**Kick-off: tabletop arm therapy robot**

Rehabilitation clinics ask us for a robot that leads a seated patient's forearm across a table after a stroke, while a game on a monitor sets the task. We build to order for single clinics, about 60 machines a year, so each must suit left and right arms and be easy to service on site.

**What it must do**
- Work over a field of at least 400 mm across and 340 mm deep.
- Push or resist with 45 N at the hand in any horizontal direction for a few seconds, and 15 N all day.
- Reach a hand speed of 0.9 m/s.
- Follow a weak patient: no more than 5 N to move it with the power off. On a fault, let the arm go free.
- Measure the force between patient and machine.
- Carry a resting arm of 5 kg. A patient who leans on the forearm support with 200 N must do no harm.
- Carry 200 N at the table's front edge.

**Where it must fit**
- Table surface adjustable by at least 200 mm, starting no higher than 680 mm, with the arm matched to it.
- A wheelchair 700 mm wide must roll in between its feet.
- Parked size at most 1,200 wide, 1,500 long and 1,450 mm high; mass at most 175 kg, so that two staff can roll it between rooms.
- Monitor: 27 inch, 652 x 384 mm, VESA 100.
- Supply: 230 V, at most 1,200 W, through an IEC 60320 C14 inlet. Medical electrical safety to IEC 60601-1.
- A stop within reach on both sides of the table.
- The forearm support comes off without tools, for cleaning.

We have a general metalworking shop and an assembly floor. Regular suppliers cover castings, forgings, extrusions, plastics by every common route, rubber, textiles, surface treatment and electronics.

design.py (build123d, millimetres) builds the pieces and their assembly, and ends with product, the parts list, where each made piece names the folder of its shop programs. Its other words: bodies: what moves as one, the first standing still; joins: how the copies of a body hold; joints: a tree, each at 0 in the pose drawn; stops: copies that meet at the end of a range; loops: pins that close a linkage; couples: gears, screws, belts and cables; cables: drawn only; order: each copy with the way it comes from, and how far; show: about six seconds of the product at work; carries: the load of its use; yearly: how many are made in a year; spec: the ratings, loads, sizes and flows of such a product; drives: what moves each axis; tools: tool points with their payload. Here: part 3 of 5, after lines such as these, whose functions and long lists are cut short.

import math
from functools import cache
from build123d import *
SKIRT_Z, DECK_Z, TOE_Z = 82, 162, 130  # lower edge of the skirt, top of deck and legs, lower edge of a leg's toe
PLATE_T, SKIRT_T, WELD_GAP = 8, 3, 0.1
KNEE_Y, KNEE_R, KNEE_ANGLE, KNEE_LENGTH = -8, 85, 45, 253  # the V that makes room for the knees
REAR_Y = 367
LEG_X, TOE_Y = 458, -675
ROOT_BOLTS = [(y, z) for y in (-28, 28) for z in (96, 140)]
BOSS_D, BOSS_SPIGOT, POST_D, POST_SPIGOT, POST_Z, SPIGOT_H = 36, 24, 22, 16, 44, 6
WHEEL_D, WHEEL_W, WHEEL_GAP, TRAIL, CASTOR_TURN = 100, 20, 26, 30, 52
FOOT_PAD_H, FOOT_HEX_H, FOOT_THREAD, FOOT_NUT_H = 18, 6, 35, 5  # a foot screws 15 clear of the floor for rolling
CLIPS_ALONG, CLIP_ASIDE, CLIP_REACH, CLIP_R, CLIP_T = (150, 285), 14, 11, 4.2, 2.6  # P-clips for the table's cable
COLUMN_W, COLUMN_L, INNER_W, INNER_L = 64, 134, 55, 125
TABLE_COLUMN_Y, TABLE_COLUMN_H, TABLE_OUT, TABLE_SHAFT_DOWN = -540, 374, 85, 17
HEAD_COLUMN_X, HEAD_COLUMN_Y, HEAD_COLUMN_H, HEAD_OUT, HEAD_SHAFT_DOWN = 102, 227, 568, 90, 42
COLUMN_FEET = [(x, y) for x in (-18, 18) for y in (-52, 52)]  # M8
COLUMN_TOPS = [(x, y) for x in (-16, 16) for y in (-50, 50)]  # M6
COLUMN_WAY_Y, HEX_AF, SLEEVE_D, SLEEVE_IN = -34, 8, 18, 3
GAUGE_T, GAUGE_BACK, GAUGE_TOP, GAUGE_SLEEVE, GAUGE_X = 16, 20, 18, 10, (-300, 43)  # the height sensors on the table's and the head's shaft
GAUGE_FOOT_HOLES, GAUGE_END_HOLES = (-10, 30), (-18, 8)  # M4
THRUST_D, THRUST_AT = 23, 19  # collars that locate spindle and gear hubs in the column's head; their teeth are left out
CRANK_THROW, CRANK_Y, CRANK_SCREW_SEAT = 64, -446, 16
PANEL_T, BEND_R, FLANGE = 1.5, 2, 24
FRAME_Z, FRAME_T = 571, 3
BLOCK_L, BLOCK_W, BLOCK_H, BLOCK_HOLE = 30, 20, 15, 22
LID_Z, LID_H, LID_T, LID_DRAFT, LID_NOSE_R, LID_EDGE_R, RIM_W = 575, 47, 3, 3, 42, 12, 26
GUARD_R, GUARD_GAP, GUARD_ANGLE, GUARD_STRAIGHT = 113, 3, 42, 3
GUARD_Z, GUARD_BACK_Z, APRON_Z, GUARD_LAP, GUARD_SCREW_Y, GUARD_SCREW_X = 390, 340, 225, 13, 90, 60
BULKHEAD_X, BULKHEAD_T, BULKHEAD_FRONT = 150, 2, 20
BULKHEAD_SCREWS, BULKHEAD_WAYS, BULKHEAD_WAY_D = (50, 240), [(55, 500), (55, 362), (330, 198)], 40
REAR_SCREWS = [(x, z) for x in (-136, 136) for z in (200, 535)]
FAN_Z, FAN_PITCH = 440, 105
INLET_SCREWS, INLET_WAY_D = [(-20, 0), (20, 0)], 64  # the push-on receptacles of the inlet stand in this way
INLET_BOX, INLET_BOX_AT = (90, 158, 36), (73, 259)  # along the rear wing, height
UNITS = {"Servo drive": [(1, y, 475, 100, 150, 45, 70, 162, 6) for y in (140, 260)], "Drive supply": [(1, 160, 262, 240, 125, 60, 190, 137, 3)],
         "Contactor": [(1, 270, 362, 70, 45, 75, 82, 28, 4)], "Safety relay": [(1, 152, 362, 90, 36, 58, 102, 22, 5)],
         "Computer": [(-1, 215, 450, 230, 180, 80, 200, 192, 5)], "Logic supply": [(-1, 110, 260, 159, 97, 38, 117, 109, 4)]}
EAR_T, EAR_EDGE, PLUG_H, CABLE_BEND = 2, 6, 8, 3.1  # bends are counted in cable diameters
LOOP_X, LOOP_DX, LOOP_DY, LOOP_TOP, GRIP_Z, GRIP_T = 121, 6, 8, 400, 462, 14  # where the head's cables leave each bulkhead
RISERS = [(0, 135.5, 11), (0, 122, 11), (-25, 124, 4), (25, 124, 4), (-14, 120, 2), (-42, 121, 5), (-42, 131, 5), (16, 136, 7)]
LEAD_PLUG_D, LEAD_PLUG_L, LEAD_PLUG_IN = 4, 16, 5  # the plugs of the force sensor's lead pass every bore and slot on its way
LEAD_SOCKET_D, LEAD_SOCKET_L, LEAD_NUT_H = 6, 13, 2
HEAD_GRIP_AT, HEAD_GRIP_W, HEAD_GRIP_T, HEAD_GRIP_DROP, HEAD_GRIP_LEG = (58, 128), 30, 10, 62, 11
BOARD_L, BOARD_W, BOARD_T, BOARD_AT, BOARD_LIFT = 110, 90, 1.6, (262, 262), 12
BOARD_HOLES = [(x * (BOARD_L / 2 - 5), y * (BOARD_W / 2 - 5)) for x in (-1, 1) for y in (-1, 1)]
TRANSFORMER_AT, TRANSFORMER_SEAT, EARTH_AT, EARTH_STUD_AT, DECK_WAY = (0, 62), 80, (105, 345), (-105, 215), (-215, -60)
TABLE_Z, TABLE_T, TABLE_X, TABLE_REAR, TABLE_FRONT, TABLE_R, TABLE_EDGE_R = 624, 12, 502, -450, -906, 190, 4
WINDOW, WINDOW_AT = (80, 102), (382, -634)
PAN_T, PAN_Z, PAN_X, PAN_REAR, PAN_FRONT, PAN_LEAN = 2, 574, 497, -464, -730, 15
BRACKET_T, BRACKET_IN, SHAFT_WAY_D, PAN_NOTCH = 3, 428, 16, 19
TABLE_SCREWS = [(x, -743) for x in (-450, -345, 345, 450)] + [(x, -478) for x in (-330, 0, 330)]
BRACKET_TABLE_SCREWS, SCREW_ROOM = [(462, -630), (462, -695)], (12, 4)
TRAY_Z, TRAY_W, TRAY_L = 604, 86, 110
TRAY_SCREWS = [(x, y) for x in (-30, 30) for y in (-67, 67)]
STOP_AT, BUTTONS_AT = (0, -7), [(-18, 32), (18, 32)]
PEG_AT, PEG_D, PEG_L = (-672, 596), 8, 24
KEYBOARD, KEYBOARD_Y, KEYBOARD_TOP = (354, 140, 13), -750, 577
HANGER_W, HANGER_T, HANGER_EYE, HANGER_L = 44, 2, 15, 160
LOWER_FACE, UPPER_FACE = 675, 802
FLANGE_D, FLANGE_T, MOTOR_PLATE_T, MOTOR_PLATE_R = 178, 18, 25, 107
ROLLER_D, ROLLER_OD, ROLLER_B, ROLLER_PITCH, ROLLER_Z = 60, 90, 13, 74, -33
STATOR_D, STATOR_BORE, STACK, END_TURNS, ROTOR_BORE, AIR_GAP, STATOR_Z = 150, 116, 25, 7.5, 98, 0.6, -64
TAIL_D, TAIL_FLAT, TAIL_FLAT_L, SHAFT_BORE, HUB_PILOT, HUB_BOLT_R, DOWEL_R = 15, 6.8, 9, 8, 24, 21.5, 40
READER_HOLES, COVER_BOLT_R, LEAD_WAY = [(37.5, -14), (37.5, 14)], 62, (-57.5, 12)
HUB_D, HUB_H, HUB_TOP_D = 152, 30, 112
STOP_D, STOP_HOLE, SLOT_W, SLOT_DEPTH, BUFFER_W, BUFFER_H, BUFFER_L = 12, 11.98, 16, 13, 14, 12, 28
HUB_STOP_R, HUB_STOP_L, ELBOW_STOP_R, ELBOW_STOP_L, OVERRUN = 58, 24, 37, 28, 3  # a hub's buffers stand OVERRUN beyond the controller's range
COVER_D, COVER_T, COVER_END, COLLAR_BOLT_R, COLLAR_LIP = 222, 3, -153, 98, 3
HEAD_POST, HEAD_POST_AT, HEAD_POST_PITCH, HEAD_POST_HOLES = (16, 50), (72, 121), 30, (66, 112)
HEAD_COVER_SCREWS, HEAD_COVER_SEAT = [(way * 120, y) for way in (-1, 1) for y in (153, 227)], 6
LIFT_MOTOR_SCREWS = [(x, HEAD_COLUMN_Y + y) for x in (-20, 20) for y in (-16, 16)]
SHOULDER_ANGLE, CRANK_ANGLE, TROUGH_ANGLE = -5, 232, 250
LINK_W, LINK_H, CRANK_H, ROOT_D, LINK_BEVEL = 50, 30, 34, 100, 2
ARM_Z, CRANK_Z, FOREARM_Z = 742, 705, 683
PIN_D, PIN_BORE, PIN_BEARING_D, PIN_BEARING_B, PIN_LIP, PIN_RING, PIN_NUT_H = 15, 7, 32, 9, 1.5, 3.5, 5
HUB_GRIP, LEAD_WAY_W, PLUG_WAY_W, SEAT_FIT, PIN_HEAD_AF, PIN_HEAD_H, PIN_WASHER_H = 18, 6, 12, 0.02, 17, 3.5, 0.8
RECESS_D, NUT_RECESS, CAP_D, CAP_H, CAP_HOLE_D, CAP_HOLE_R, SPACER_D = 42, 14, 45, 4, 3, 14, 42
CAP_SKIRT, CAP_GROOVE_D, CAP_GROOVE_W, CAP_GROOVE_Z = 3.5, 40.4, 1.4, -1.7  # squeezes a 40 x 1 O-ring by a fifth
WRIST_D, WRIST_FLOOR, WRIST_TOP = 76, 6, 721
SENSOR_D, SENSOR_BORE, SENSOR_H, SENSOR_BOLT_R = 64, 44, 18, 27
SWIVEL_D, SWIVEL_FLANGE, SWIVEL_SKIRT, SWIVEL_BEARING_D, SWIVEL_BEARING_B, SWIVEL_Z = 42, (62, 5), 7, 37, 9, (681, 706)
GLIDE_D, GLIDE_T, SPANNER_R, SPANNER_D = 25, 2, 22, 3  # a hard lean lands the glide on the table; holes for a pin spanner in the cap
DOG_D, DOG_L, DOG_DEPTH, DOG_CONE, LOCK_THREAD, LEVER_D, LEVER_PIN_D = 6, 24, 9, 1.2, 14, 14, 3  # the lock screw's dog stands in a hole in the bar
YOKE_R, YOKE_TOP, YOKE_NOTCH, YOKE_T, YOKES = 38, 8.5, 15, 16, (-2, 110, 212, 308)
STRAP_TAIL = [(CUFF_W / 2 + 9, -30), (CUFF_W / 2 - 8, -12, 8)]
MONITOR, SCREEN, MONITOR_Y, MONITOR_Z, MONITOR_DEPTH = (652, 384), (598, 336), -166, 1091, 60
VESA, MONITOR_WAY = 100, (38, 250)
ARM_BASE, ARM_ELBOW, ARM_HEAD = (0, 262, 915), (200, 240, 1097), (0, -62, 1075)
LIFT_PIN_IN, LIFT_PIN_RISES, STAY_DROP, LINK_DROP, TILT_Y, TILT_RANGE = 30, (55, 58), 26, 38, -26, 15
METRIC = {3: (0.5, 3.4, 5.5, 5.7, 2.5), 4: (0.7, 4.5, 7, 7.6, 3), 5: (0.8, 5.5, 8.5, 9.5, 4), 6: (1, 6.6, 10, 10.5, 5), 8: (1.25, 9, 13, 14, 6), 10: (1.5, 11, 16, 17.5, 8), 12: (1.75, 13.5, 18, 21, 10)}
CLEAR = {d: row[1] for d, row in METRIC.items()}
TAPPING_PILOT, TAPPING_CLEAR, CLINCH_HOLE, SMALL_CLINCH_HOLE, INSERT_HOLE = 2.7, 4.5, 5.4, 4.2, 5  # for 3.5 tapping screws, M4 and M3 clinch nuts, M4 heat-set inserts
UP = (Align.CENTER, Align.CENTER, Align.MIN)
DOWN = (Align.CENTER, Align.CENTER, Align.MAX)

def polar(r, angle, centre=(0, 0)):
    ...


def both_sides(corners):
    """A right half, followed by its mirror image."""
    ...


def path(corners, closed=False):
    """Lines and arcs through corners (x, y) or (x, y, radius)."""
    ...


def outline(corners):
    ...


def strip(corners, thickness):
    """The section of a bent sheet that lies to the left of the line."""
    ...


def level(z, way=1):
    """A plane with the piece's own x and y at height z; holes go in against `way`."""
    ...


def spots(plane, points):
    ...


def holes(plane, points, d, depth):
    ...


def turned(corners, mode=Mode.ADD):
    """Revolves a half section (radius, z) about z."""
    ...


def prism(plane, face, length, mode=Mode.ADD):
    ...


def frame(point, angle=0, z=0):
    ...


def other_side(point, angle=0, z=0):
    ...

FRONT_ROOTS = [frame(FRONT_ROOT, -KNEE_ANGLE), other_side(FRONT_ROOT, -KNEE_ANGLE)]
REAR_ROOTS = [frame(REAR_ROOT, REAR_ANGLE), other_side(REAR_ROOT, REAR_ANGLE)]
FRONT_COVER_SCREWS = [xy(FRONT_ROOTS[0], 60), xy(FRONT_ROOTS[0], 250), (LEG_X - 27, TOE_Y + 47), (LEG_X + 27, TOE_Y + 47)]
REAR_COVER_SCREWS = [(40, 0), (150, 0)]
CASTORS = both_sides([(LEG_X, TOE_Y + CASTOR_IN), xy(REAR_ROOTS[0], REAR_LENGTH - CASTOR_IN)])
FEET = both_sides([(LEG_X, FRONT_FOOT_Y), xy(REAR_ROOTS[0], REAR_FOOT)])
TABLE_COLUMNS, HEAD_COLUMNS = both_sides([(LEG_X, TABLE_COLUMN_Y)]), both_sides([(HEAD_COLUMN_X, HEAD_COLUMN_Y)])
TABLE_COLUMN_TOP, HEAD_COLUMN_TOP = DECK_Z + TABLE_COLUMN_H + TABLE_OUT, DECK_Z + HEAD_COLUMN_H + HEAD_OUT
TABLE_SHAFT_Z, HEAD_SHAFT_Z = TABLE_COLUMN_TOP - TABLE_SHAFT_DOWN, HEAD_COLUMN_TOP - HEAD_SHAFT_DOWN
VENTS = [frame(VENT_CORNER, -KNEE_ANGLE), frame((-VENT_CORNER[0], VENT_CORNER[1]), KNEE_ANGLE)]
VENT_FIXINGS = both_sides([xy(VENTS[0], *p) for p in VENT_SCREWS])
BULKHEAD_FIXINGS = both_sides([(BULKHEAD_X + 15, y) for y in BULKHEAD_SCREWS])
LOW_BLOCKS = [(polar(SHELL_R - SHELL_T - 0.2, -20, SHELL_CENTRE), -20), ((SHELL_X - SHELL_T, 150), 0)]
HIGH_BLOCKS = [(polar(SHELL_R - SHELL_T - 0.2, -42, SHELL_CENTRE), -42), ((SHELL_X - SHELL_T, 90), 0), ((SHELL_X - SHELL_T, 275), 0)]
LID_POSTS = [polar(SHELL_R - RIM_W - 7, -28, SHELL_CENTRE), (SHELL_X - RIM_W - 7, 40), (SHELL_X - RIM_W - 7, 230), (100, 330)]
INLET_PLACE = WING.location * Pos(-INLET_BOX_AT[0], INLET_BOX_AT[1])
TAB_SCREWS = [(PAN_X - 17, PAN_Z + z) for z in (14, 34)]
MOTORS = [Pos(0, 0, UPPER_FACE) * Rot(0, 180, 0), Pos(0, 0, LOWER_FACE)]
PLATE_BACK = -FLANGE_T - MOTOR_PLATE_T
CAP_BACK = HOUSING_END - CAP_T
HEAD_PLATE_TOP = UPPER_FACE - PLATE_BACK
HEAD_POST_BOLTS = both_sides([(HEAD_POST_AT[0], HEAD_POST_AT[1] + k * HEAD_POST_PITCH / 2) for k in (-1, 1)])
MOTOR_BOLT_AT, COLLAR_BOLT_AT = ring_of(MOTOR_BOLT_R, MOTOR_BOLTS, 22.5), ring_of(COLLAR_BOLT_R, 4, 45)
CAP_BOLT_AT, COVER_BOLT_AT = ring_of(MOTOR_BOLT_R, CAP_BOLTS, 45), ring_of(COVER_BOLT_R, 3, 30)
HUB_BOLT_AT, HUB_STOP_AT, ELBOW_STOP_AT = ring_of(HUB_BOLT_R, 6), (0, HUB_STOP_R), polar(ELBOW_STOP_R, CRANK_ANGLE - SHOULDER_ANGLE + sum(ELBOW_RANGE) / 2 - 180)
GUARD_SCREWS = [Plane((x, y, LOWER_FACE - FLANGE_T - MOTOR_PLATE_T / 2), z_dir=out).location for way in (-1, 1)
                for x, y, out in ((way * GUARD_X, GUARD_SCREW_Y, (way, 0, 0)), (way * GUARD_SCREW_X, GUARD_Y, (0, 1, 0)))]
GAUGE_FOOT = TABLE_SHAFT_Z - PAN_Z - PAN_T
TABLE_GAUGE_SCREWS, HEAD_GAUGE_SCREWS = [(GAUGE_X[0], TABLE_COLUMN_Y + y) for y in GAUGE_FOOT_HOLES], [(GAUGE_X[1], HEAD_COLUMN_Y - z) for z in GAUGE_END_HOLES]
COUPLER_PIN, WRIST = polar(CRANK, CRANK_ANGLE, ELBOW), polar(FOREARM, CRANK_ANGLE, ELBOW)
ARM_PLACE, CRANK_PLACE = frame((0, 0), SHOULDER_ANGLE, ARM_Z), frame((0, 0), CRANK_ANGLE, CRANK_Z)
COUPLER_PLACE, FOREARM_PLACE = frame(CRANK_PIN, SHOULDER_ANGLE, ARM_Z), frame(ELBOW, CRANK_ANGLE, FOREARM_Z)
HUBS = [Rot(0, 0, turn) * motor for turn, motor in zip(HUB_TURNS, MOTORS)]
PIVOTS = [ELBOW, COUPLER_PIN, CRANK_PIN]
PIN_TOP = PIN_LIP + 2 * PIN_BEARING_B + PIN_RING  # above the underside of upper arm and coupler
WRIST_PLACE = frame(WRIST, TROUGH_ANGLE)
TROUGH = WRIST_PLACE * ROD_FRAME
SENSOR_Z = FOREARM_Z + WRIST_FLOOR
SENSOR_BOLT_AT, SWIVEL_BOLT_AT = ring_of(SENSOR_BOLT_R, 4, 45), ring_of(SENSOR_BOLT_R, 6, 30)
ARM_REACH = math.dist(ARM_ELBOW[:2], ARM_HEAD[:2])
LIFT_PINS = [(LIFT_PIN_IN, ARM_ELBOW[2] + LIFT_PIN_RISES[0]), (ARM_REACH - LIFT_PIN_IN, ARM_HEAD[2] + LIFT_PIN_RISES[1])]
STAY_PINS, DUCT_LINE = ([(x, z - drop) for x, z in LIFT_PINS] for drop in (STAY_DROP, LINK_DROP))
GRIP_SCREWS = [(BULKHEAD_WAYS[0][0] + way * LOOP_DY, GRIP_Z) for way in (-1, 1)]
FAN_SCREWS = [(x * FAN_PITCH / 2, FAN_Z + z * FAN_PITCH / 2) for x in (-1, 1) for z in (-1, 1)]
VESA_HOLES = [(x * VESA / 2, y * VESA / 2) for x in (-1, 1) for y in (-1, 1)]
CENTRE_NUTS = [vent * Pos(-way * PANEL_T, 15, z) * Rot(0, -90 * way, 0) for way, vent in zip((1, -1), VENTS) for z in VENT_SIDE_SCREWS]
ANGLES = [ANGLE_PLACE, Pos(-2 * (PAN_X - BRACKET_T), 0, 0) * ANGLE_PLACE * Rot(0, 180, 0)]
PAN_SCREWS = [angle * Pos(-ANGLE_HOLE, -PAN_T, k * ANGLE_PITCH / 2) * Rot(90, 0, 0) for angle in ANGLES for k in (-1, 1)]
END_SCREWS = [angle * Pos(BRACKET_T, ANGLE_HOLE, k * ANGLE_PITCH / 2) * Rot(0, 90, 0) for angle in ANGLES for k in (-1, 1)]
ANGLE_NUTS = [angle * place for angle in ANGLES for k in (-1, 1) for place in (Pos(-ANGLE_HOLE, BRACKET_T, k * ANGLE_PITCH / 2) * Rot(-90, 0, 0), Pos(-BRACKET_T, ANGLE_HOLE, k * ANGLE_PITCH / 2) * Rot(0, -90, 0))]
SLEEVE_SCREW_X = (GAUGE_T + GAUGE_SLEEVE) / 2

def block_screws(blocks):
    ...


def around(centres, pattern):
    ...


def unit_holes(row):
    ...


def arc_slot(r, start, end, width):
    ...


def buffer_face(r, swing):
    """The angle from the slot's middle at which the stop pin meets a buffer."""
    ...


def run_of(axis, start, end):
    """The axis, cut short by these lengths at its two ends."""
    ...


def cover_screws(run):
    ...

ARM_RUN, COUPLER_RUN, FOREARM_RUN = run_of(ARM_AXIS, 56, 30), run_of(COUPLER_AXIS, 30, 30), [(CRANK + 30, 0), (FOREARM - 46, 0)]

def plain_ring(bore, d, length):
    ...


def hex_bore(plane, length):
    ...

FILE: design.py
def make_height_sensor():
    """About the cross shaft; it is screwed down by its foot or by its end."""
    with BuildPart() as case:
        prism(Plane.YZ.offset(-GAUGE_T / 2), outline([(-GAUGE_BACK, -GAUGE_FOOT, 2), (HEAD_SHAFT_DOWN, -GAUGE_FOOT, 2), (HEAD_SHAFT_DOWN, GAUGE_TOP, 2), (-GAUGE_BACK, GAUGE_TOP, 12)]), GAUGE_T)
        holes(Plane.YZ.offset(GAUGE_T / 2), [(0, 0)], SLEEVE_D + 0.1, GAUGE_T)
        holes(Plane.YZ.offset(2.1), [(0, 0)], THRUST_D + 0.2, 4.2)
        holes(level(-GAUGE_FOOT, -1), [(0, y) for y in GAUGE_FOOT_HOLES], 4, 8)
        holes(Plane((0, HEAD_SHAFT_DOWN, 0), (1, 0, 0), (0, 1, 0)), [(0, -z) for z in GAUGE_END_HOLES], 4, 12)
    return case.part


def make_sensor_sleeve():
    """Its set screw also keeps the cross shaft from sliding."""
    with BuildPart() as sleeve:
        prism(Plane.YZ.offset(-GAUGE_T / 2), Face(Wire.make_circle(SLEEVE_D / 2)), GAUGE_T + GAUGE_SLEEVE)
        prism(Plane.YZ.offset(-2), Face(Wire.make_circle(THRUST_D / 2)), 4)
        hex_bore(Plane.YZ.offset(-GAUGE_T / 2), GAUGE_T + GAUGE_SLEEVE)
        holes(level(SLEEVE_D / 2), [(SLEEVE_SCREW_X, 0)], 4, 6)
    return sleeve.part


def make_crank_socket():
    with BuildPart() as socket:
        Cylinder(9, INNER_L / 2 - 9.1, align=DOWN)
        with Locations((0, 0, -THRUST_AT)):
            Cylinder(THRUST_D / 2, 4)
        hex_bore(level(-14), 14)
        holes(level(-14), [(0, 0)], 4, 14)
    return socket.part


def make_table_crank():
    """z = 0 lies on the column's face."""
    reach = CRANK_Y - TABLE_COLUMN_Y - INNER_L / 2
    with BuildPart() as crank:
        with BuildSketch(level(reach)):
            with Locations((0, CRANK_THROW / 2)):
                SlotCenterToCenter(CRANK_THROW, 22, rotation=90)
        extrude(amount=11)
        Cylinder(7, reach, align=UP)
        with BuildSketch():
            RegularPolygon(HEX_AF / 2, 6, major_radius=False)
        extrude(amount=-13)
        with Locations((0, CRANK_THROW, reach + 11)):
            add(Solid.revolve(Plane.XZ * outline([(0, 0), (8, 0), (8, 12), (10, 20, 10), (10.5, 75, 7), (0, 75)]), 360, Axis.Z))
        holes(level(reach + 11), [(0, 0)], CLEAR[4], reach + 24)
        holes(level(reach + 11), [(0, 0)], 8, reach + 11 - CRANK_SCREW_SEAT)
    return crank.part


def make_lift_motor():
    """z = 0 is the face that seats under the head plate."""
    with BuildPart() as motor:
        Box(54, 46, HEAD_SHAFT_DOWN + 30, align=DOWN)
        with Locations((0, -12, -HEAD_SHAFT_DOWN - 30)):
            Cylinder(29, 105, align=DOWN)
        holes(Plane.YZ.offset(27), [(0, -HEAD_SHAFT_DOWN)], 18.1, 54)
        holes(level(0), [(x, y - HEAD_COLUMN_Y) for x, y in LIFT_MOTOR_SCREWS], 5, 13)
    return motor.part


def make_lift_output():
    with BuildPart() as output:
        prism(Plane.YZ.offset(-27), Face(Wire.make_circle(9)), 54)
        hex_bore(Plane.YZ.offset(-27), 54)
    return output.part


# ======== Bought: the motors' insides, bearings and sensors
def make_stator():
    with BuildPart() as stack:
        turned([(STATOR_BORE / 2, 0), (STATOR_D / 2, 0), (STATOR_D / 2, -STACK), (STATOR_BORE / 2, -STACK)])
        with PolarLocations(STATOR_BORE / 2, 36):
            Box(2.4, 1.2, STACK, align=DOWN, mode=Mode.SUBTRACT)  # slot mouths
    return stack.part


def make_winding():
    outer, inner = STATOR_D / 2 - 3, STATOR_BORE / 2 + 1.3
    with BuildPart() as coils:
        turned([(inner, 0), (outer, 0), (outer, END_TURNS, 2), (inner, END_TURNS, 2)])
        with Locations((0, 0, 2)), PolarLocations((outer + inner) / 2, 36):
            Box(outer - inner + 2, 1.5, END_TURNS, align=UP, mode=Mode.SUBTRACT)  # between the coils
    return coils.part


def make_rotor():
    r = STATOR_BORE / 2 - AIR_GAP
    with BuildPart() as rotor:
        turned([(ROTOR_BORE / 2, 2), (r, 2), (r, -STACK - 2), (ROTOR_BORE / 2, -STACK - 2)])
        with Locations((0, 0, 2)), PolarLocations(r, 42):
            Box(8, 0.5, STACK + 4, align=DOWN, mode=Mode.SUBTRACT)  # between the magnets
    return rotor.part


def race(d, pitch, width):
    """One ring of a bearing, from its seat of diameter d to the seam where the rollers or balls run."""
    p, h, c = (pitch + math.copysign(0.2, d - pitch)) / 2, width / 4, width / 2
    with BuildPart() as ring:
        turned([(p, 0), (d / 2, 0, width / 25), (d / 2, width, width / 25), (p, width), (p, c + h), (p + h, c), (p, c - h)])
    return ring.part


def make_encoder_ring():
    with BuildPart() as ring:
        turned([(TAIL_D / 2, 0), (20.4, 0), (20.4, -10), (13.5, -10), (13.5, -18), (TAIL_D / 2, -18)])
        holes(Plane.XZ.offset(13.5), [(0, -14)], 4, 7)
    return ring.part


def make_encoder_reader():
    with BuildPart() as reader:
        with Locations((33.1, 0, 0)):
            Box(25, 35, 4, align=DOWN)
            Box(25, 20, 12, align=DOWN)
        holes(level(0), READER_HOLES, CLEAR[3], 4)
    return reader.part


def make_buffer(r, swing):
    """As it lies in a stop slot whose middle is on +y, with its round end against the slot's."""
    face = 90 + buffer_face(r, swing)
    with BuildPart() as buffer:
        with BuildSketch():
            add(arc_slot(r, face - 5, face + math.degrees((BUFFER_L - BUFFER_W / 2) / r), BUFFER_W))
            add(outline([(0, 0), polar(3 * r, face), polar(3 * r, face + 90)]), mode=Mode.INTERSECT)
        extrude(amount=BUFFER_H / 2, both=True)
    return buffer.part


def bearing_ring(bore, outside, width, inner):
    seam = bore + 0.32 * (outside - bore)
    return plain_ring(bore, seam, width) if inner else plain_ring(seam + 0.1, outside, width)


def make_cap_ring():
    with BuildPart() as ring:
        Torus((CAP_GROOVE_D + RECESS_D) / 4, 0.5)
    return ring.part


def make_pin_nut():
    with BuildPart() as nut:
        turned([(PIN_D / 2, 0), (10.5, 0), (12.5, -1.2), (12.5, -PIN_NUT_H), (PIN_D / 2, -PIN_NUT_H)])
        with PolarLocations(12.5, 4, 45):
            Box(4, 4, PIN_NUT_H, align=DOWN, mode=Mode.SUBTRACT)
    return nut.part


def make_force_sensor():
    """A ring between two flanges: the lower is screwed to the link, the upper carries the load. Its socket looks along the link."""
    r, bore = SENSOR_D / 2, SENSOR_BORE / 2
    with BuildPart() as sensor:
        turned([(bore, 0), (r, 0), (r, SENSOR_H - 5), (r - 1, SENSOR_H - 5), (r - 1, SENSOR_H), (bore, SENSOR_H)])
        holes(level(0, -1), SENSOR_BOLT_AT, 4, 7.5)
        holes(level(SENSOR_H), SWIVEL_BOLT_AT, 4, 6.5)
        holes(Plane((-r, 0, SENSOR_H / 2), z_dir=(-1, 0, 0)), [(0, 0)], LEAD_PLUG_D, LEAD_PLUG_IN)
    return sensor.part


def make_lead_plug():
    """z = 0 lies in the socket's mouth."""
    r = LEAD_PLUG_D / 2
    with BuildPart() as plug:
        turned([(0, -LEAD_PLUG_IN), (r, -LEAD_PLUG_IN), (r, LEAD_PLUG_L - LEAD_PLUG_IN - 4), (r - 0.7, LEAD_PLUG_L - LEAD_PLUG_IN), (0, LEAD_PLUG_L - LEAD_PLUG_IN)])
    return plug.part


def make_lead_socket():
    """With the plugs of both leads in it; z = 0 is the face that it seats on."""
    r, reach = LEAD_PLUG_D / 2, LEAD_PLUG_L - LEAD_PLUG_IN
    with BuildPart() as socket:
        turned([(0, -LEAD_SOCKET_L - reach), (r, -LEAD_SOCKET_L - reach), (r, -LEAD_SOCKET_L), (LEAD_SOCKET_D / 2, -LEAD_SOCKET_L), (LEAD_SOCKET_D / 2, 0), (r + 2.5, 0), (r + 2.5, 2), (r, 2), (r, 2 + reach), (0, 2 + reach)])
    return socket.part


def make_glide():
    with BuildPart() as glide:
        turned([(0, -GLIDE_T), (GLIDE_D / 2, -GLIDE_T, 1.5), (GLIDE_D / 2, 0), (0, 0)])
    return glide.part


def make_clamp_lever():
    r = LEVER_D / 2
    with BuildPart() as lever:
        turned([(0, 0), (r, 0), (r, 10, 1.5), (0, 10)])
        with BuildSketch(level(6)):
            with Locations((-13, 0)):
                Ellipse(15, 9)
        extrude(amount=4)
        holes(level(0, -1), [(0, 0)], 8.05, 8.5)
        holes(Plane.XZ.offset(r), [(0, 4)], LEVER_PIN_D, LEVER_D)
    return lever.part


# ======== Bought: electrics
def make_unit(name):
    """A cased unit: z = 0 is its base plate with four ears, with a row of plugs at its lower edge and cooling fins on its face."""
    row = UNITS[name][0]
    length, height, depth = row[3:6]
    with BuildPart() as case:
        Box(length, height, depth, align=UP)
        Box(max(length, row[6] + 2 * EAR_EDGE), max(height, row[7] + 2 * EAR_EDGE), EAR_T, align=UP)
        with Locations((0, height / 8, depth)), GridLocations(10, 1, length // 10 - 2, 1):
            Box(5, height / 2, 8, mode=Mode.SUBTRACT)
        with Locations((0, 9 - height / 2, depth)), GridLocations(length / (row[8] + 1), 1, row[8], 1):
            Box(0.8 * length / (row[8] + 1), 12, PLUG_H, align=UP)
        holes(level(EAR_T), unit_holes(row), CLEAR[4], EAR_T)
    return case.part


def make_grommet(hole, wall, barb=4):
    """z = 0 is the wall's outer face."""
    r, lip = hole / 2, 2.2
    with BuildPart() as grommet:
        turned([(r - 4, lip, 0.4), (r + 4, lip, 0.9), (r + 4, 0), (r, 0), (r, -wall), (r + barb, -wall), (r + barb, -wall - lip, 0.7), (r - 4, -wall - lip, 0.4)])
    return grommet.part


def make_cable_clip():
    with BuildPart() as clip:
        with BuildSketch(Plane.XZ):
            Rectangle(CLIP_REACH + 5, CLIP_T, align=Align.MIN)
            with Locations((0, CLIP_R)):
                Circle(CLIP_R)
                Circle(CLIP_R - 1.2, mode=Mode.SUBTRACT)
        extrude(amount=5, both=True)
        holes(level(CLIP_T), [(CLIP_REACH, 0)], 4.4, CLIP_T)
    return clip.part


def make_transformer():
    with BuildPart() as core:
        turned([(4, 0), (88, 0, 12), (88, 90, 22), (40, 90, 8), (30, TRANSFORMER_SEAT), (4, TRANSFORMER_SEAT)])
    return core.part

def make_fan():
    with BuildPart() as fan:
        with BuildSketch():
            RectangleRounded(120, 120, 6)
            Circle(57.8, mode=Mode.SUBTRACT)
        extrude(amount=25)
        Cylinder(21, 3.4, align=UP)
        for turn in (45, 135):
            Box(118, 6, 3.4, align=UP, rotation=(0, 0, turn))
        holes(level(25), [(x, z - FAN_Z) for x, z in FAN_SCREWS], 4.3, 25)
    return fan.part


def make_fan_rotor():
    with BuildPart() as rotor:
        with Locations((0, 0, 3.4)):
            Cylinder(21, 20, align=UP)
        with Locations((0, 0, 14)), PolarLocations(37, 7):
            Box(36, 22, 1.5, rotation=(40, 0, 0))
    return rotor.part


def make_inlet():
    pins = [(-7, -15.5), (7, -15.5), (0, -11.5)]  # IEC 60320 C14
    with BuildPart() as inlet:
        with BuildSketch():
            RectangleRounded(31, 51.5, 2)
            with Locations(*INLET_SCREWS):
                Circle(5)
            make_hull()
        extrude(amount=3)
        Box(27.1, 47.1, 24, align=DOWN)
        prism(level(3), Pos(0, -13.5) * outline(both_sides([(12.3, -8.3), (12.3, 3.3), (7.3, 8.3)])), -16.5, Mode.SUBTRACT)
        with Locations(*spots(level(-14), pins)):
            Box(2, 4, 15.5, align=UP)
        with Locations(*spots(level(-24), pins + [(-5, 14), (5, 14)])):
            Box(0.8, 4.8, 8, align=DOWN)
        with Locations((0, 14, 3)):
            Box(20, 13, 3.5, align=UP)  # rocker
        with Locations((0, 0.3, 3)):
            Box(24, 8, 1, mode=Mode.SUBTRACT)  # fuse drawer
        with Locations(*spots(level(3), INLET_SCREWS)):
            CounterSinkHole(CLEAR[3] / 2, 3.36, 3, 90)
    return inlet.part


def panel_button(d, collar, deep):
    with BuildPart() as body:
        turned([(0, -deep), (d / 2 - 1, -deep), (d / 2 - 1, -12), (d / 2, -12), (d / 2, 0), (collar / 2, 0), (collar / 2, 6, 1), (0, 6)])
    return body.part


def button_head(d, height):
    with BuildPart() as head:
        turned([(0, 6), (d / 3, 6), (d / 3, height - 8), (d / 2, height - 8), (d / 2, height, 5), (0, height)])
    return head.part


def make_keyboard():
    """x runs along the keys from the end that hangs uppermost, y from the space bar."""
    length, width, thick = KEYBOARD
    rows = [(22, [1.2, 1, 1, 1, 5.2, 1, 1, 1, 1, 1]), (40, [2.1, *[1] * 10, 2.3]), (58, [1.7, *[1] * 11, 1.7]), (76, [1.4, *[1] * 13]), (94, [*[1] * 13, 1.4])]
    with BuildPart() as keyboard:
        extrude(outline([(0, 0, 16), (length, 0, 16), (length, width, 16), (0, width, 16)]), thick)
        fillet(keyboard.edges().group_by(Axis.Z)[-1], 3)
        with BuildSketch(level(thick)):
            for y, keys in rows:
                for k, key in enumerate(keys):
                    with Locations((14 + 18 * (sum(keys[:k]) + key / 2), y)):
                        Rectangle(18 * key - 3, 15)
            with Locations((143.5, 109)), GridLocations(18.5, 1, 14, 1):
                Rectangle(15, 8)
            with Locations((22, 127)):
                SlotOverall(18, 10)
            with Locations((312, 109)), GridLocations(23, 1, 3, 1):
                Rectangle(21, 8)
        extrude(amount=2.5)
        with Locations((312, 72, thick)):  # touchpad and its buttons
            Box(70, 52, 1.2, mode=Mode.SUBTRACT)
        with Locations((312, 36, thick)), GridLocations(36, 1, 2, 1):
            Box(34, 14, 1.2, mode=Mode.SUBTRACT)
    return keyboard.part


# ======== Bought: monitor and its arm
def make_monitor():
    """z = 0 is the bezel's face, with the screen toward +z."""
    with BuildPart() as monitor:
        with BuildSketch():
            RectangleRounded(*MONITOR, 5)
        extrude(amount=-22)
        fillet(monitor.edges().group_by(Axis.Z)[-1], 3)
        with BuildSketch(level(-22)):
            with Locations((0, 25)):
                RectangleRounded(MONITOR[0] - 40, MONITOR[1] - 80, 20)
        with BuildSketch(level(-MONITOR_DEPTH)):
            with Locations((0, 20)):
                RectangleRounded(380, 220, 20)
        loft()
        with Locations((0, 2, 0)):
            Box(SCREEN[0] + 2.4, SCREEN[1] + 2.4, 4, align=DOWN, mode=Mode.SUBTRACT)
        holes(level(0), [(175 + 18 * k, 10 - MONITOR[1] / 2) for k in range(7)], 5, 0.6)  # touch keys
        holes(level(-MONITOR_DEPTH, -1), VESA_HOLES, 4, 10)  # VESA 100
    return monitor.part


def make_screen():
    with BuildPart() as screen:
        with Locations((0, 2, -4)):
            Box(*SCREEN, 2, align=UP)
    return screen.part


def barrel(x, low, high, d=34):
    with Locations((x, 0, low)):
        Cylinder(d / 2, high - low, align=UP)


def make_arm_base():
    with BuildPart() as base:
        barrel(0, HEAD_PLATE_TOP, ARM_BASE[2], 40)
        barrel(0, ARM_BASE[2], ARM_BASE[2] + 35, 20)
        holes(level(HEAD_PLATE_TOP, -1), [(0, 0)], 10, 25)
    return base.part


def make_arm_lower():
    reach, low, high = math.dist(ARM_BASE[:2], ARM_ELBOW[:2]), ARM_BASE[2], ARM_ELBOW[2]
    with BuildPart() as arm:
        extrude(Plane.XZ * outline([(8, low + 4), (reach + 4, high - 42), (reach - 8, high - 10), (4, low + 56)]), 14, both=True)
        fillet(arm.edges().filter_by(lambda e: e.length > 100), 6)
        barrel(0, low, low + 52, 38)
        barrel(reach, high - 42, high)
        barrel(reach, high, high + 35, 20)
        holes(level(low, -1), [(0, 0)], 20.1, 36)
    return arm.part


def knuckle(x, low, high, end):
    """A barrel with a tongue that carries one end of the upper link and of the stay."""
    (pin, top), bottom = LIFT_PINS[end], STAY_PINS[end][1]
    tip = pin + math.copysign(7, pin - x)
    barrel(x, low, high)
    extrude(Plane.XZ * outline([(x, bottom - 7), (tip, bottom - 7, 7), (tip, top + 7, 7), (x, top + 7)]), 5, both=True)
    with Locations((pin, 0, top)):
        Cylinder(4, 34, rotation=(90, 0, 0))
    with Locations((pin, -16.1, top), (pin, 16.1, top)):
        Cylinder(7, 2, rotation=(90, 0, 0))
    with Locations((pin, 0, bottom)):
        Cylinder(4, 18, rotation=(90, 0, 0))
    holes(level(low, -1), [(x, 0)], 20.1, 36)


def make_arm_elbow():
    with BuildPart() as elbow:
        knuckle(0, ARM_ELBOW[2], ARM_ELBOW[2] + 62, 0)
    return elbow.part


def make_arm_wrist():
    with BuildPart() as wrist:
        knuckle(ARM_REACH, ARM_HEAD[2] + 16, ARM_HEAD[2] + 66, 1)
    return wrist.part


def make_arm_upper():
    """A channel, open below: with the stay inside it, it keeps the monitor upright as it rises."""
    (x0, z0), (x1, z1) = LIFT_PINS
    with BuildPart() as arm:
        extrude(Plane.XZ * outline([(x0 - 10, z0 - LINK_DROP + 14, 8), DUCT_LINE[0], run_of(DUCT_LINE, 0, 10)[1], (x1 + 10, z1 - 6, 8), (x1 + 10, z1 + 12, 10), (x0 - 10, z0 + 12, 10)]), 15, both=True)
        room = [(0, z1 - 60), (ARM_REACH, z1 - 60), (ARM_REACH, z0 + 20), (x1 - 1, z0 + 20), (x1 - 1, z1 + 8), (x0 + 3, z0 + 8), (x0 + 3, z0 + 20), (0, z0 + 20)]
        extrude(Plane.XZ * outline(room), 9.3, both=True, mode=Mode.SUBTRACT)
        holes(Plane.XZ.offset(15), LIFT_PINS, 8.1, 30)
    return arm.part


def make_arm_stay():
    with BuildPart() as stay:
        extrude(Plane.XZ * Face(Wire(path(STAY_PINS)).offset_2d(6)), 9, both=True)
        with Locations(*((x, 0, z) for x, z in STAY_PINS)):
            Box(32, 10.2, 20, mode=Mode.SUBTRACT)
        holes(Plane.XZ.offset(9), STAY_PINS, 8.1, 18)
    return stay.part


def make_arm_duct(upper):
    """The black cable duct under each link of the monitor arm."""
    a, b = DUCT_LINE if upper else ((8, ARM_BASE[2] + 4), (math.dist(ARM_BASE[:2], ARM_ELBOW[:2]) + 4, ARM_ELBOW[2] - 42))
    with BuildPart() as duct:
        extrude(Plane.XZ * strip(run_of([a, b], 40 if upper else 60, 40 if upper else 28), -14), 13, both=True)
        extrude(Plane.XZ * strip([a, b], -11), 8, both=True, mode=Mode.SUBTRACT)
    return duct.part


def tilt_eye(start):
    """From y = start to a round end about the tilt's axis."""
    low, tip = ARM_HEAD[2], TILT_Y + math.copysign(10, TILT_Y - start)
    return Plane.YZ * outline([(start, low - 10), (tip, low - 10, 9.9), (tip, low + 10, 9.9), (start, low + 10)])


def make_arm_head():
    low = ARM_HEAD[2]
    heel = polar(15, 180 + TILT_RANGE, (TILT_Y, low))
    with BuildPart() as head:
        barrel(0, low - 14, low + 16)
        barrel(0, low + 16, low + 46, 20)
        extrude(tilt_eye(0), 9, both=True)
        extrude(Plane.YZ * outline([(TILT_Y, low), heel, polar(24, 270 + TILT_RANGE, heel), (TILT_Y + 8, low - 10)]), 9, both=True)  # the heel that ends the forward tilt
        with Locations((0, TILT_Y, low)):
            Cylinder(4, 30, rotation=(0, 90, 0))
    return head.part


def make_arm_plate():
    back = MONITOR_Y + MONITOR_DEPTH - ARM_HEAD[1]
    with BuildPart() as plate:
        extrude(tilt_eye(back), 14, both=True)
        extrude(tilt_eye(back), 9.1, both=True, mode=Mode.SUBTRACT)
        with BuildSketch(Plane.XZ.offset(-back)):
            with Locations((0, MONITOR_Z)):
                RectangleRounded(VESA + 16, VESA + 16, 8)
        extrude(amount=-3)
        holes(Plane.XZ.offset(-back), around([(0, MONITOR_Z)], VESA_HOLES), CLEAR[4], 3)
        holes(Plane.YZ.offset(14), [(TILT_Y, ARM_HEAD[2])], 8.1, 28)
    return plate.part


# ======== Standard fasteners
def key_socket(top, af, depth):
    with BuildSketch(level(top)) as socket:
        RegularPolygon(af / 2, 6, major_radius=False)
    extrude(socket.sketch, -depth, mode=Mode.SUBTRACT)


@cache
def screw(kind, d, length):
    with BuildPart() as part:
        if kind == "ISO4762":
            r = METRIC[d][2] / 2
            turned([(0, -length), (d / 2, -length), (d / 2, 0), (r, 0), (r, d, d / 10), (0, d)])
            key_socket(d, METRIC[d][4], 0.55 * d)
        elif kind == "ISO7380":
            r = METRIC[d][3] / 2
            turned([(0, -length), (d / 2, -length), (d / 2, 0), (r, 0), (r, 0.1 * d), (0.7 * r, 0.55 * d, 0.3 * d), (0, 0.55 * d)])
            key_socket(0.55 * d, 0.625 * d, 0.35 * d)
        elif kind == "ISO10642":
            turned([(0, -length), (d / 2, -length), (d / 2, -0.62 * d), (1.12 * d, 0), (0, 0)])
            key_socket(0, 2 * d / 3, 0.37 * d)
        elif kind == "ISO4026":
            Cylinder(d / 2, length, align=DOWN)
            key_socket(0, d / 2, d / 2)
        elif kind in ("ISO2338", "ISO8734", "STUD"):
            Cylinder(d / 2, length, align=UP)
        else:
            turned([(0, -length), (0.4, -length), (d / 2, 2.8 - length), (d / 2, 0), (3.3, 0), (3.3, 2.9, 1.2), (0, 2.9)])
    return part.part


def nut(d, af, height, collar=0):
    with BuildPart() as part:
        with BuildSketch():
            RegularPolygon(af / 2, 6, major_radius=False)
            Circle(d / 2, mode=Mode.SUBTRACT)
        extrude(amount=height)
        if collar:  # holds the nylon ring
            turned([(d / 2, height), (0.47 * af, height), (0.4 * af, height + collar), (d / 2, height + collar)])
    return part.part


def clinch_nut(d, shank, body, height):
    with BuildPart() as part:
        turned([(d / 2, -0.9), (shank / 2, -0.9), (shank / 2, 0), (body / 2, 0), (body / 2, height), (d / 2, height)])
    return part.part


def make_clinch_nut():
    return clinch_nut(4, CLINCH_HOLE, 7.9, 2)


def make_insert():
    with BuildPart() as insert:
        turned([(2, 0), (INSERT_HOLE / 2, 0), (INSERT_HOLE / 2, -8), (2, -8)])
    return insert.part


def make_earth_tag():
    with BuildPart() as tag:
        with BuildSketch():
            Circle(4.5)
            Rectangle(18, 5, align=(Align.MAX, Align.CENTER))
            Circle(2.15, mode=Mode.SUBTRACT)
        extrude(amount=1)
    return tag.part


# ======== Where every copy stands: its body (or one for each copy) and its places
HERE, FLIP, OVER = [Pos()], Rot(180, 0, 0), Rot(0, 180, 0)
SIDEWAYS, BACKWARD, FORWARD = Plane.YZ.location, Rot(-90, 0, 0), Rot(90, 0, 0)


def down(z, points, on=HERE):
    return [place * Pos(p[0], p[1], z) for place in on for p in points]


def up(z, points, on=HERE):
    return [place * FLIP for place in down(z, points, on)]


def each(places, *moves):
    return [place * move for place in places for move in moves]


def by_copy(bodies, count=1):
    return [body for body in bodies for _ in range(count)]


def on_bulkhead(side, y, z):
    return Plane((side * (BULKHEAD_X + BULKHEAD_T), y, z), (0, side, 0), (side, 0, 0)).location


def unit_ears(facing, z):
    return [place for rows in UNITS.values() for row in rows for place in facing(z, unit_holes(row), [on_bulkhead(*row[:3])])]


O = [(0, 0)]
ROOTS, LEG_UNDER = FRONT_ROOTS + REAR_ROOTS, DECK_Z - PLATE_T
CASTOR_PLACES = [frame(at, CASTOR_TURN) for at in CASTORS]
WHEELS = each(CASTOR_PLACES, *(Pos(TRAIL, way * WHEEL_GAP / 2, WHEEL_D / 2) * Rot(-90 * way, 0, 0) for way in (1, -1)))
CASTOR_BODIES, WHEEL_BODIES = [f"castor {k}" for k in range(1, 5)], [f"wheels {k}" for k in range(1, 5)]
TABLE_TOPS, HEAD_TOPS = down(TABLE_COLUMN_TOP, TABLE_COLUMNS), down(HEAD_COLUMN_TOP, HEAD_COLUMNS)
GAUGES = [Pos(GAUGE_X[0], TABLE_COLUMN_Y, TABLE_SHAFT_Z), Pos(GAUGE_X[1], HEAD_COLUMN_Y, HEAD_SHAFT_Z)]
GAUGE_SLEEVES, SHAFTS = [GAUGES[0], GAUGES[1] * FLIP], ["table shaft", "head shaft"]
CRANK_FACE = Pos(LEG_X, TABLE_COLUMN_Y + INNER_L / 2, TABLE_SHAFT_Z) * BACKWARD
TRAYS = down(TRAY_Z, both_sides([WINDOW_AT]))
PEGS = [Pos(way * PAN_X, *PEG_AT) * Rot(0, 90 * way, 0) for way in (1, -1)]
HANGER_X, HANGER_DROP = PAN_X + 4.3, (HANGER_EYE - PEG_D) / 2
BOARD_PLACE, FAN_PLACE = on_bulkhead(-1, *BOARD_AT), Pos(0, REAR_Y - PANEL_T, FAN_Z) * FORWARD
FAN_HOLES = [(x, z - FAN_Z) for x, z in FAN_SCREWS]
BLOCKS = [put(at, angle, z) for put in (frame, other_side) for blocks, z in ((LOW_BLOCKS, DECK_Z), (HIGH_BLOCKS, FRAME_Z - BLOCK_H)) for at, angle in blocks]
DRIVEN, PIN_BODIES, EYE_BODIES = ["upper arm", "crank"], ["forearm", "forearm", "crank"], ["upper arm", "coupler", "coupler"]
PIN_BEARINGS = each(down(ARM_Z + PIN_LIP, PIVOTS), Pos(), Pos(0, 0, PIN_BEARING_B + PIN_RING))
PIVOT_CAPS = down(ARM_Z + LINK_H, PIVOTS) + up(FOREARM_Z, PIVOTS[:2]) + up(CRANK_Z, PIVOTS[2:])
CLIPS = [FRONT_ROOTS[1] * Pos(along, CLIP_ASIDE, LEG_UNDER) * Rot(0, 0, 90) * FLIP for along in CLIPS_ALONG]
EARTHS = [frame(at, 180, DECK_Z) for at in both_sides([EARTH_AT])] + [Pos(EARTH_STUD_AT[0], REAR_Y - PANEL_T, EARTH_STUD_AT[1]) * FORWARD * Rot(0, 0, 180)]
SWIVEL_BEARINGS = [WRIST_PLACE * Pos(0, 0, z) for z in SWIVEL_Z]
SENSOR_PLACE = frame(WRIST, CRANK_ANGLE, SENSOR_Z)
LINK_SCREWS = {body: up(0, cover_screws(run), [place]) for body, place, run in (("upper arm", ARM_PLACE, ARM_RUN), ("coupler", COUPLER_PLACE, COUPLER_RUN), ("forearm", FOREARM_PLACE, FOREARM_RUN))}
LEAD_SOCKET_Z = LOWER_FACE + PLATE_BACK - HEAD_GRIP_DROP + HEAD_GRIP_T
BOTH_WAYS = Pos(), Rot(0, 0, 180)
YOKE_PLACES = [TROUGH * Pos(x, 0, 0) * SIDEWAYS for x in YOKES[2:]]
TAIL_LEAN = math.degrees(math.atan2(STRAP_TAIL[0][0] - STRAP_TAIL[1][0], STRAP_TAIL[1][1] - STRAP_TAIL[0][1]))
MONITOR_PLACE = Pos(0, MONITOR_Y, MONITOR_Z) * FORWARD
ARM_LOWER, ARM_UPPER = (frame(a, math.degrees(math.atan2(b[1] - a[1], b[0] - a[0]))) for a, b in ((ARM_BASE, ARM_ELBOW), (ARM_ELBOW, ARM_HEAD)))
PLACES = {
    "Deck": ("frame", down(LEG_UNDER, O)),
    "Knee skirt": ("frame", down(SKIRT_Z, O)),
    "Side skirt": ("frame", [Pos(0, 0, SKIRT_Z), Pos(0, 0, DECK_Z) * OVER]),
    "Rear skirt": ("frame", down(SKIRT_Z, O)),
    "Base root": ("frame", each(ROOTS, Pos(-PLATE_T, 0) * SIDEWAYS)),
    "Leg root": ("frame", each(ROOTS, SIDEWAYS)),
    "Root screw": ("frame", up(-PLATE_T, ROOT_BOLTS, each(ROOTS, SIDEWAYS))),
    "Right leg band": ("frame", HERE),
    "Left leg band": ("frame", HERE),
    "Rear leg band": ("frame", REAR_ROOTS),
    "Front leg plate": ("frame", [Pos(0, 0, LEG_UNDER), Pos(0, 0, DECK_Z) * OVER]),
    "Rear leg plate": ("frame", down(LEG_UNDER, O, REAR_ROOTS)),
    "Castor boss": ("frame", down(TOE_Z, CASTORS)),
    "Foot post": ("frame", down(POST_Z, FEET)),
    "Right leg cover": ("frame", down(DECK_Z, O)),
    "Left leg cover": ("frame", down(DECK_Z, O)),
    "Rear leg cover": ("frame", down(DECK_Z, O, REAR_ROOTS)),
    "Leg cover screw": ("frame", up(LEG_UNDER, both_sides(FRONT_COVER_SCREWS)) + up(LEG_UNDER, REAR_COVER_SCREWS, REAR_ROOTS)),
    "Castor stem": ("frame", CASTOR_PLACES),
    "Castor body": (CASTOR_BODIES, CASTOR_PLACES),
    "Castor pedal": (CASTOR_BODIES, CASTOR_PLACES),
    "Castor axle": (WHEEL_BODIES, WHEELS[::2]),
    "Castor wheel": (by_copy(WHEEL_BODIES, 2), WHEELS),
    "Castor disc": (by_copy(WHEEL_BODIES, 2), WHEELS),
    "Foot pad": ("frame", down(0, FEET)),
    "Foot stud": ("frame", down(0, FEET)),
    "Foot nut": ("frame", down(POST_Z - FOOT_NUT_H, FEET)),
    "Cable clip": ("frame", CLIPS),
    "Clip screw": ("frame", down(CLIP_T, [(CLIP_REACH, 0)], CLIPS)),
    "Table column": ("frame", down(DECK_Z, TABLE_COLUMNS)),
    "Table column trim": ("frame", down(DECK_Z + TABLE_COLUMN_H, TABLE_COLUMNS)),
    "Table column slide": ("table", TABLE_TOPS),
    "Table spindle": (["table spindle 1", "table spindle 2"], TABLE_TOPS),
    "Table sleeve": ("table shaft", down(TABLE_SHAFT_Z, TABLE_COLUMNS)),
    "Crank socket": ("table crank", [CRANK_FACE]),
    "Head column": ("frame", down(DECK_Z, HEAD_COLUMNS)),
    "Head column trim": ("frame", down(DECK_Z + HEAD_COLUMN_H, HEAD_COLUMNS)),
    "Head column slide": ("head", HEAD_TOPS),
    "Column plug": ("head", each(HEAD_TOPS, *(Pos(0, way * INNER_L / 2, -HEAD_SHAFT_DOWN) * Rot(-90 * way, 0, 0) for way in (1, -1)))),
    "Head spindle": (["head spindle 1", "head spindle 2"], HEAD_TOPS),
    "Head sleeve": ("head shaft", down(HEAD_SHAFT_Z, HEAD_COLUMNS)),
    "Column screw": ("frame", up(LEG_UNDER, around(TABLE_COLUMNS + HEAD_COLUMNS, COLUMN_FEET))),
    "Table shaft": ("table shaft", [Pos(0, TABLE_COLUMN_Y, TABLE_SHAFT_Z)]),
    "Head shaft": ("head shaft", [Pos(0, HEAD_COLUMN_Y, HEAD_SHAFT_Z)]),
    "Height sensor": (["table", "head"], [GAUGES[0], GAUGES[1] * FORWARD]),
    "Sensor sleeve": (SHAFTS, GAUGE_SLEEVES),
    "Sleeve screw": (SHAFTS, down(HEX_AF / 2 + 5, [(SLEEVE_SCREW_X, 0)], GAUGE_SLEEVES)),
    "Table sensor screw": ("table", up(PAN_Z, TABLE_GAUGE_SCREWS)),
    "Head sensor screw": ("head", down(HEAD_PLATE_TOP, HEAD_GAUGE_SCREWS)),
    "Table crank": ("table crank", [CRANK_FACE]),
    "Crank screw": ("table crank", down(CRANK_SCREW_SEAT, O, [CRANK_FACE])),
    "Lift motor": ("head", [Pos(0, HEAD_COLUMN_Y, HEAD_COLUMN_TOP)]),
    "Lift output": ("head shaft", [Pos(0, HEAD_COLUMN_Y, HEAD_SHAFT_Z)]),
    "Lift motor screw": ("head", down(HEAD_PLATE_TOP, LIFT_MOTOR_SCREWS)),
    "Right vent panel": ("frame", VENTS[:1]),
    "Left vent panel": ("frame", VENTS[1:]),
    "Centre panel": ("frame", HERE),
    "Right bulkhead": ("frame", HERE),
    "Left bulkhead": ("frame", HERE),
    "Top frame": ("frame", down(FRAME_Z, O)),
    "Rear panel": ("frame", HERE),
    "Inlet box": ("frame", [INLET_PLACE]),
    "Vent nut": ("frame", down(DECK_Z + PANEL_T, VENT_FIXINGS) + up(FRAME_Z - PANEL_T, VENT_FIXINGS)),
    "Centre nut": ("frame", CENTRE_NUTS),
    "Bulkhead nut": ("frame", down(DECK_Z + BULKHEAD_T, BULKHEAD_FIXINGS) + up(FRAME_Z - BULKHEAD_T, BULKHEAD_FIXINGS) + [Pos(x, REAR_Y - PANEL_T - BULKHEAD_T, z) * FORWARD for x, z in REAR_SCREWS] + unit_ears(up, -BULKHEAD_T)),
    "Deck screw": ("frame", up(LEG_UNDER, VENT_FIXINGS + BULKHEAD_FIXINGS)),
    "Frame screw": ("frame", down(FRAME_Z + FRAME_T, VENT_FIXINGS + BULKHEAD_FIXINGS)),
    "Centre screw": ("frame", up(-2 * PANEL_T, O, CENTRE_NUTS)),
    "Rear screw": ("frame", [Pos(x, REAR_Y, z) * BACKWARD for x, z in REAR_SCREWS]),
    "Right shell": ("frame", HERE),
    "Left shell": ("frame", HERE),
    "Shell block": ("frame", BLOCKS),
    "Block insert": ("frame", [block * (Pos(-BLOCK_HOLE, 0, BLOCK_H) if block.position.Z > DECK_Z + 1 else Pos(-BLOCK_HOLE, 0) * FLIP) for block in BLOCKS]),
    "Low block screw": ("frame", up(LEG_UNDER, block_screws(LOW_BLOCKS))),
    "High block screw": ("frame", down(FRAME_Z + FRAME_T, block_screws(HIGH_BLOCKS))),
    "Right lid": ("frame", down(LID_Z, O)),
    "Left lid": ("frame", down(LID_Z, O)),
    "Right rim": ("frame", down(LID_Z, O)),
    "Left rim": ("frame", down(LID_Z, O)),
    "Lid post": ("frame", down(FRAME_Z + FRAME_T, both_sides(LID_POSTS))),
    "Lid screw": ("frame", up(FRAME_Z, both_sides(LID_POSTS))),
    **{name: ("frame", [on_bulkhead(*row[:3]) for row in rows]) for name, rows in UNITS.items()},
    "Unit screw": ("frame", unit_ears(down, EAR_T)),
    "Standoff screw": ("frame", up(-BULKHEAD_T, BOARD_HOLES, [BOARD_PLACE])),
    "Grommet": ("frame", [on_bulkhead(side, *way) for side in (1, -1) for way in BULKHEAD_WAYS]),
    "Inlet grommet": ("frame", [INLET_PLACE]),
    "Deck grommet": ("frame", down(DECK_Z, [DECK_WAY])),
    "Cable grip": ("frame", [put((BULKHEAD_X, BULKHEAD_WAYS[0][0]), 0, GRIP_Z) for put in (frame, other_side)]),
    "Grip screw": ("frame", [on_bulkhead(side, *at) for side in (1, -1) for at in GRIP_SCREWS]),
    "Standoff": ("frame", down(0, BOARD_HOLES, [BOARD_PLACE])),
    "Interface board": ("frame", down(BOARD_LIFT, O, [BOARD_PLACE])),
    "Board screw": ("frame", down(BOARD_LIFT + BOARD_T, BOARD_HOLES, [BOARD_PLACE])),
    "Transformer": ("frame", down(DECK_Z, [TRANSFORMER_AT])),
    "Transformer bolt": ("frame", down(DECK_Z + TRANSFORMER_SEAT, [TRANSFORMER_AT])),
    "Transformer nut": ("frame", up(LEG_UNDER, [TRANSFORMER_AT])),
    "Earth washer": ("frame", EARTHS),
    "Earth tag": ("frame", down(0.5, O, EARTHS)),
    "Earth screw": ("frame", down(1.5, O, EARTHS[:2])),
    "Earth stud": ("frame", down(-PANEL_T, O, EARTHS[2:])),
    "Earth nut": ("frame", down(1.5, O, EARTHS[2:])),
    "Fan": ("frame", [FAN_PLACE]),
    "Fan rotor": ("frame", [FAN_PLACE]),
    "Fan screw": ("frame", up(-PANEL_T, FAN_HOLES, [FAN_PLACE])),
    "Fan nut": ("frame", down(25, FAN_HOLES, [FAN_PLACE])),
    "Mains inlet": ("frame", down(INLET_BOX[2], O, [INLET_PLACE])),
    "Inlet screw": ("frame", down(INLET_BOX[2] + 3, INLET_SCREWS, [INLET_PLACE])),
    "Inlet nut": ("frame", up(INLET_BOX[2] - PANEL_T, INLET_SCREWS, [INLET_PLACE])),
    "Table top": ("table", down(TABLE_Z, O)),
    "Table pan": ("table", HERE),
    "Right end bracket": ("table", HERE),
    "Left end bracket": ("table", HERE),
    "Corner angle": ("table", ANGLES),
    "Angle nut": ("table", ANGLE_NUTS),
    "Tab nut": ("table", [Pos(x, PAN_REAR - PAN_T - BRACKET_T, z) * FORWARD for x, z in both_sides(TAB_SCREWS)]),
    "Pan screw": ("table", PAN_SCREWS + END_SCREWS + [Pos(x, PAN_REAR, z) * BACKWARD for x, z in both_sides(TAB_SCREWS)]),
    "Table column screw": ("table", down(TABLE_Z, around(TABLE_COLUMNS, COLUMN_TOPS))),
    "Table screw": ("table", up(TABLE_Z - PAN_T, TABLE_SCREWS) + up(TABLE_Z - BRACKET_T, both_sides(BRACKET_TABLE_SCREWS))),
    "Button tray": ("table", TRAYS),
    "Tray screw": ("table", up(TABLE_Z - TRAY_Z - PANEL_T, TRAY_SCREWS, TRAYS)),
    "Stop button": ("table", down(PANEL_T, [STOP_AT], TRAYS)),
    "Stop button head": ("table", down(PANEL_T, [STOP_AT], TRAYS)),
    "Stop button nut": ("table", up(0, [STOP_AT], TRAYS)),
    "Push button": ("table", down(PANEL_T, BUTTONS_AT, TRAYS)),
    "Push button head": ("table", down(PANEL_T, BUTTONS_AT, TRAYS)),
    "Push button nut": ("table", up(0, BUTTONS_AT, TRAYS)),
    "Peg": ("table", PEGS),
    "Peg screw": ("table", up(-BRACKET_T, O, PEGS)),
    "Hanger": ("table", [Pos(HANGER_X, PEG_AT[0], PEG_AT[1] - HANGER_DROP) * SIDEWAYS]),
    "Keyboard": ("table", [Plane((HANGER_X + HANGER_T, KEYBOARD_Y, KEYBOARD_TOP), (0, 0, -1), (1, 0, 0)).location]),
    "Head plate": ("head", MOTORS[:1]),
    "Lower plate": ("head", MOTORS[1:]),
    "Head post": ("head", down(LOWER_FACE - FLANGE_T, both_sides([HEAD_POST_AT]))),
    "Post screw": ("head", up(PLATE_BACK, HEAD_POST_BOLTS, MOTORS)),
    "Post dowel": ("head", down(-FLANGE_T - 10, both_sides([HEAD_POST_AT]), MOTORS)),
    "Head cable grip": ("head", down(PLATE_BACK, O, MOTORS[1:])),
    "Head grip screw": ("head", up(PLATE_BACK - HEAD_GRIP_DROP, both_sides([HEAD_GRIP_AT]), MOTORS[1:])),
    "Lead socket": ("head", down(LEAD_SOCKET_Z, RISERS[4:5])),
    "Lead socket nut": ("head", down(LEAD_SOCKET_Z - HEAD_GRIP_T - LEAD_NUT_H, RISERS[4:5])),
    "Guard back": ("head", HERE),
    "Guard wall": ("head", [frame(O[0], 0.2 - KNEE_ANGLE, GUARD_Z), frame(O[0], 180 - GUARD_ANGLE, GUARD_Z)]),
    "Guard apron": ("head", HERE),
    "Guard screw": ("head", GUARD_SCREWS),
    "Head column screw": ("head", down(HEAD_PLATE_TOP, around(HEAD_COLUMNS, COLUMN_TOPS))),
    "Motor flange": ("head", MOTORS),
    "Motor housing": ("head", MOTORS),
    "Motor screw": ("head", down(-5, MOTOR_BOLT_AT, MOTORS)),
    "Stator": ("head", down(STATOR_Z, O, MOTORS)),
    "Winding": ("head", each(MOTORS, Pos(0, 0, STATOR_Z), Pos(0, 0, STATOR_Z - STACK) * FLIP)),
    "Rotor": (DRIVEN, down(STATOR_Z, O, HUBS)),
    "Motor shaft": (DRIVEN, HUBS),
    "Roller outer ring": ("head", down(ROLLER_Z, O, MOTORS)),
    "Roller inner ring": (DRIVEN, down(ROLLER_Z, O, MOTORS)),
    "End cap": ("head", MOTORS),
    "End cap screw": ("head", up(CAP_BACK, CAP_BOLT_AT, MOTORS)),
    "Encoder ring": (DRIVEN, down(CAP_BACK - 1, O, HUBS)),
    "Encoder set screw": (DRIVEN, each(HUBS, Pos(0, -TAIL_FLAT - 6, CAP_BACK - 15) * FORWARD)),
    "Encoder reader": ("head", down(CAP_BACK, O, MOTORS)),
    "Reader screw": ("head", up(CAP_BACK - 4, READER_HOLES, MOTORS)),
    "Hub stop pin": ("head", down(-HUB_STOP_L / 2, [HUB_STOP_AT], MOTORS)),

    "Buffer": (by_copy(DRIVEN, 2), each(down(1 + SLOT_DEPTH - BUFFER_H / 2, O, HUBS), Pos(), OVER)),
    "Elbow stop pin": ("upper arm", down(-ELBOW_STOP_L / 2, [ELBOW_STOP_AT], [ARM_PLACE])),
    "Elbow buffer": ("crank", each([CRANK_PLACE * frame(O[0], 90, CRANK_H - SLOT_DEPTH + BUFFER_H / 2)], Pos(), OVER)),
    "Hub": (DRIVEN, HUBS),
    "Hub dowel": (DRIVEN, down(HUB_H - 8, [(0, DOWEL_R)], HUBS)),
    "Hub screw": (by_copy(DRIVEN, 6), down(HUB_H + HUB_GRIP, HUB_BOLT_AT, HUBS)),
    "Motor cover": ("head", MOTORS),
    "Motor cover screw": ("head", up(CAP_BACK - 4, COVER_BOLT_AT, MOTORS)),
    "Upper collar": ("head", MOTORS[:1]),
    "Lower collar": ("head", MOTORS[1:]),
    "Collar screw": ("head", down(COVER_T - FLANGE_T, COLLAR_BOLT_AT, MOTORS)),
    "Head cover": ("head", HERE),
    "Head cover screw": ("head", down(HEAD_PLATE_TOP + HEAD_COVER_SEAT, HEAD_COVER_SCREWS)),
    "Upper arm": ("upper arm", [ARM_PLACE]),
    "Crank": ("crank", [CRANK_PLACE]),
    "Coupler": ("coupler", [COUPLER_PLACE]),
    "Forearm": ("forearm", [FOREARM_PLACE]),
    "Upper arm cover": ("upper arm", [ARM_PLACE]),
    "Coupler cover": ("coupler", [COUPLER_PLACE]),
    "Forearm cover": ("forearm", [FOREARM_PLACE]),
    "Link screw": ([body for body, places in LINK_SCREWS.items() for _ in places], sum(LINK_SCREWS.values(), [])),
    "Pivot outer race": (by_copy(EYE_BODIES, 2), PIN_BEARINGS),
    "Pivot inner race": (by_copy(PIN_BODIES, 2), PIN_BEARINGS),
    "Outer ring": (EYE_BODIES, down(ARM_Z + PIN_LIP + PIN_BEARING_B, PIVOTS)),
    "Inner ring": (PIN_BODIES, down(ARM_Z + PIN_LIP + PIN_BEARING_B, PIVOTS)),
    "Long pin": ("forearm", down(ARM_Z + PIN_TOP, PIVOTS[:2])),
    "Short pin": ("crank", down(ARM_Z + PIN_TOP, PIVOTS[2:])),
    "Spacer": ("forearm", down(FOREARM_Z + LINK_H, PIVOTS[:2])),
    "Crank spacer": ("crank", down(CRANK_Z + CRANK_H, PIVOTS[2:])),
    "Pin nut": (PIN_BODIES, down(FOREARM_Z + NUT_RECESS, PIVOTS[:2]) + down(CRANK_Z + NUT_RECESS, PIVOTS[2:])),
    "Pivot cap": (EYE_BODIES + PIN_BODIES, PIVOT_CAPS),
    "Cap ring": (EYE_BODIES + PIN_BODIES, down(CAP_GROOVE_Z, O, PIVOT_CAPS)),
    "Force sensor": ("forearm", [SENSOR_PLACE]),
    "Sensor screw": ("forearm", up(-WRIST_FLOOR, SENSOR_BOLT_AT, [SENSOR_PLACE])),
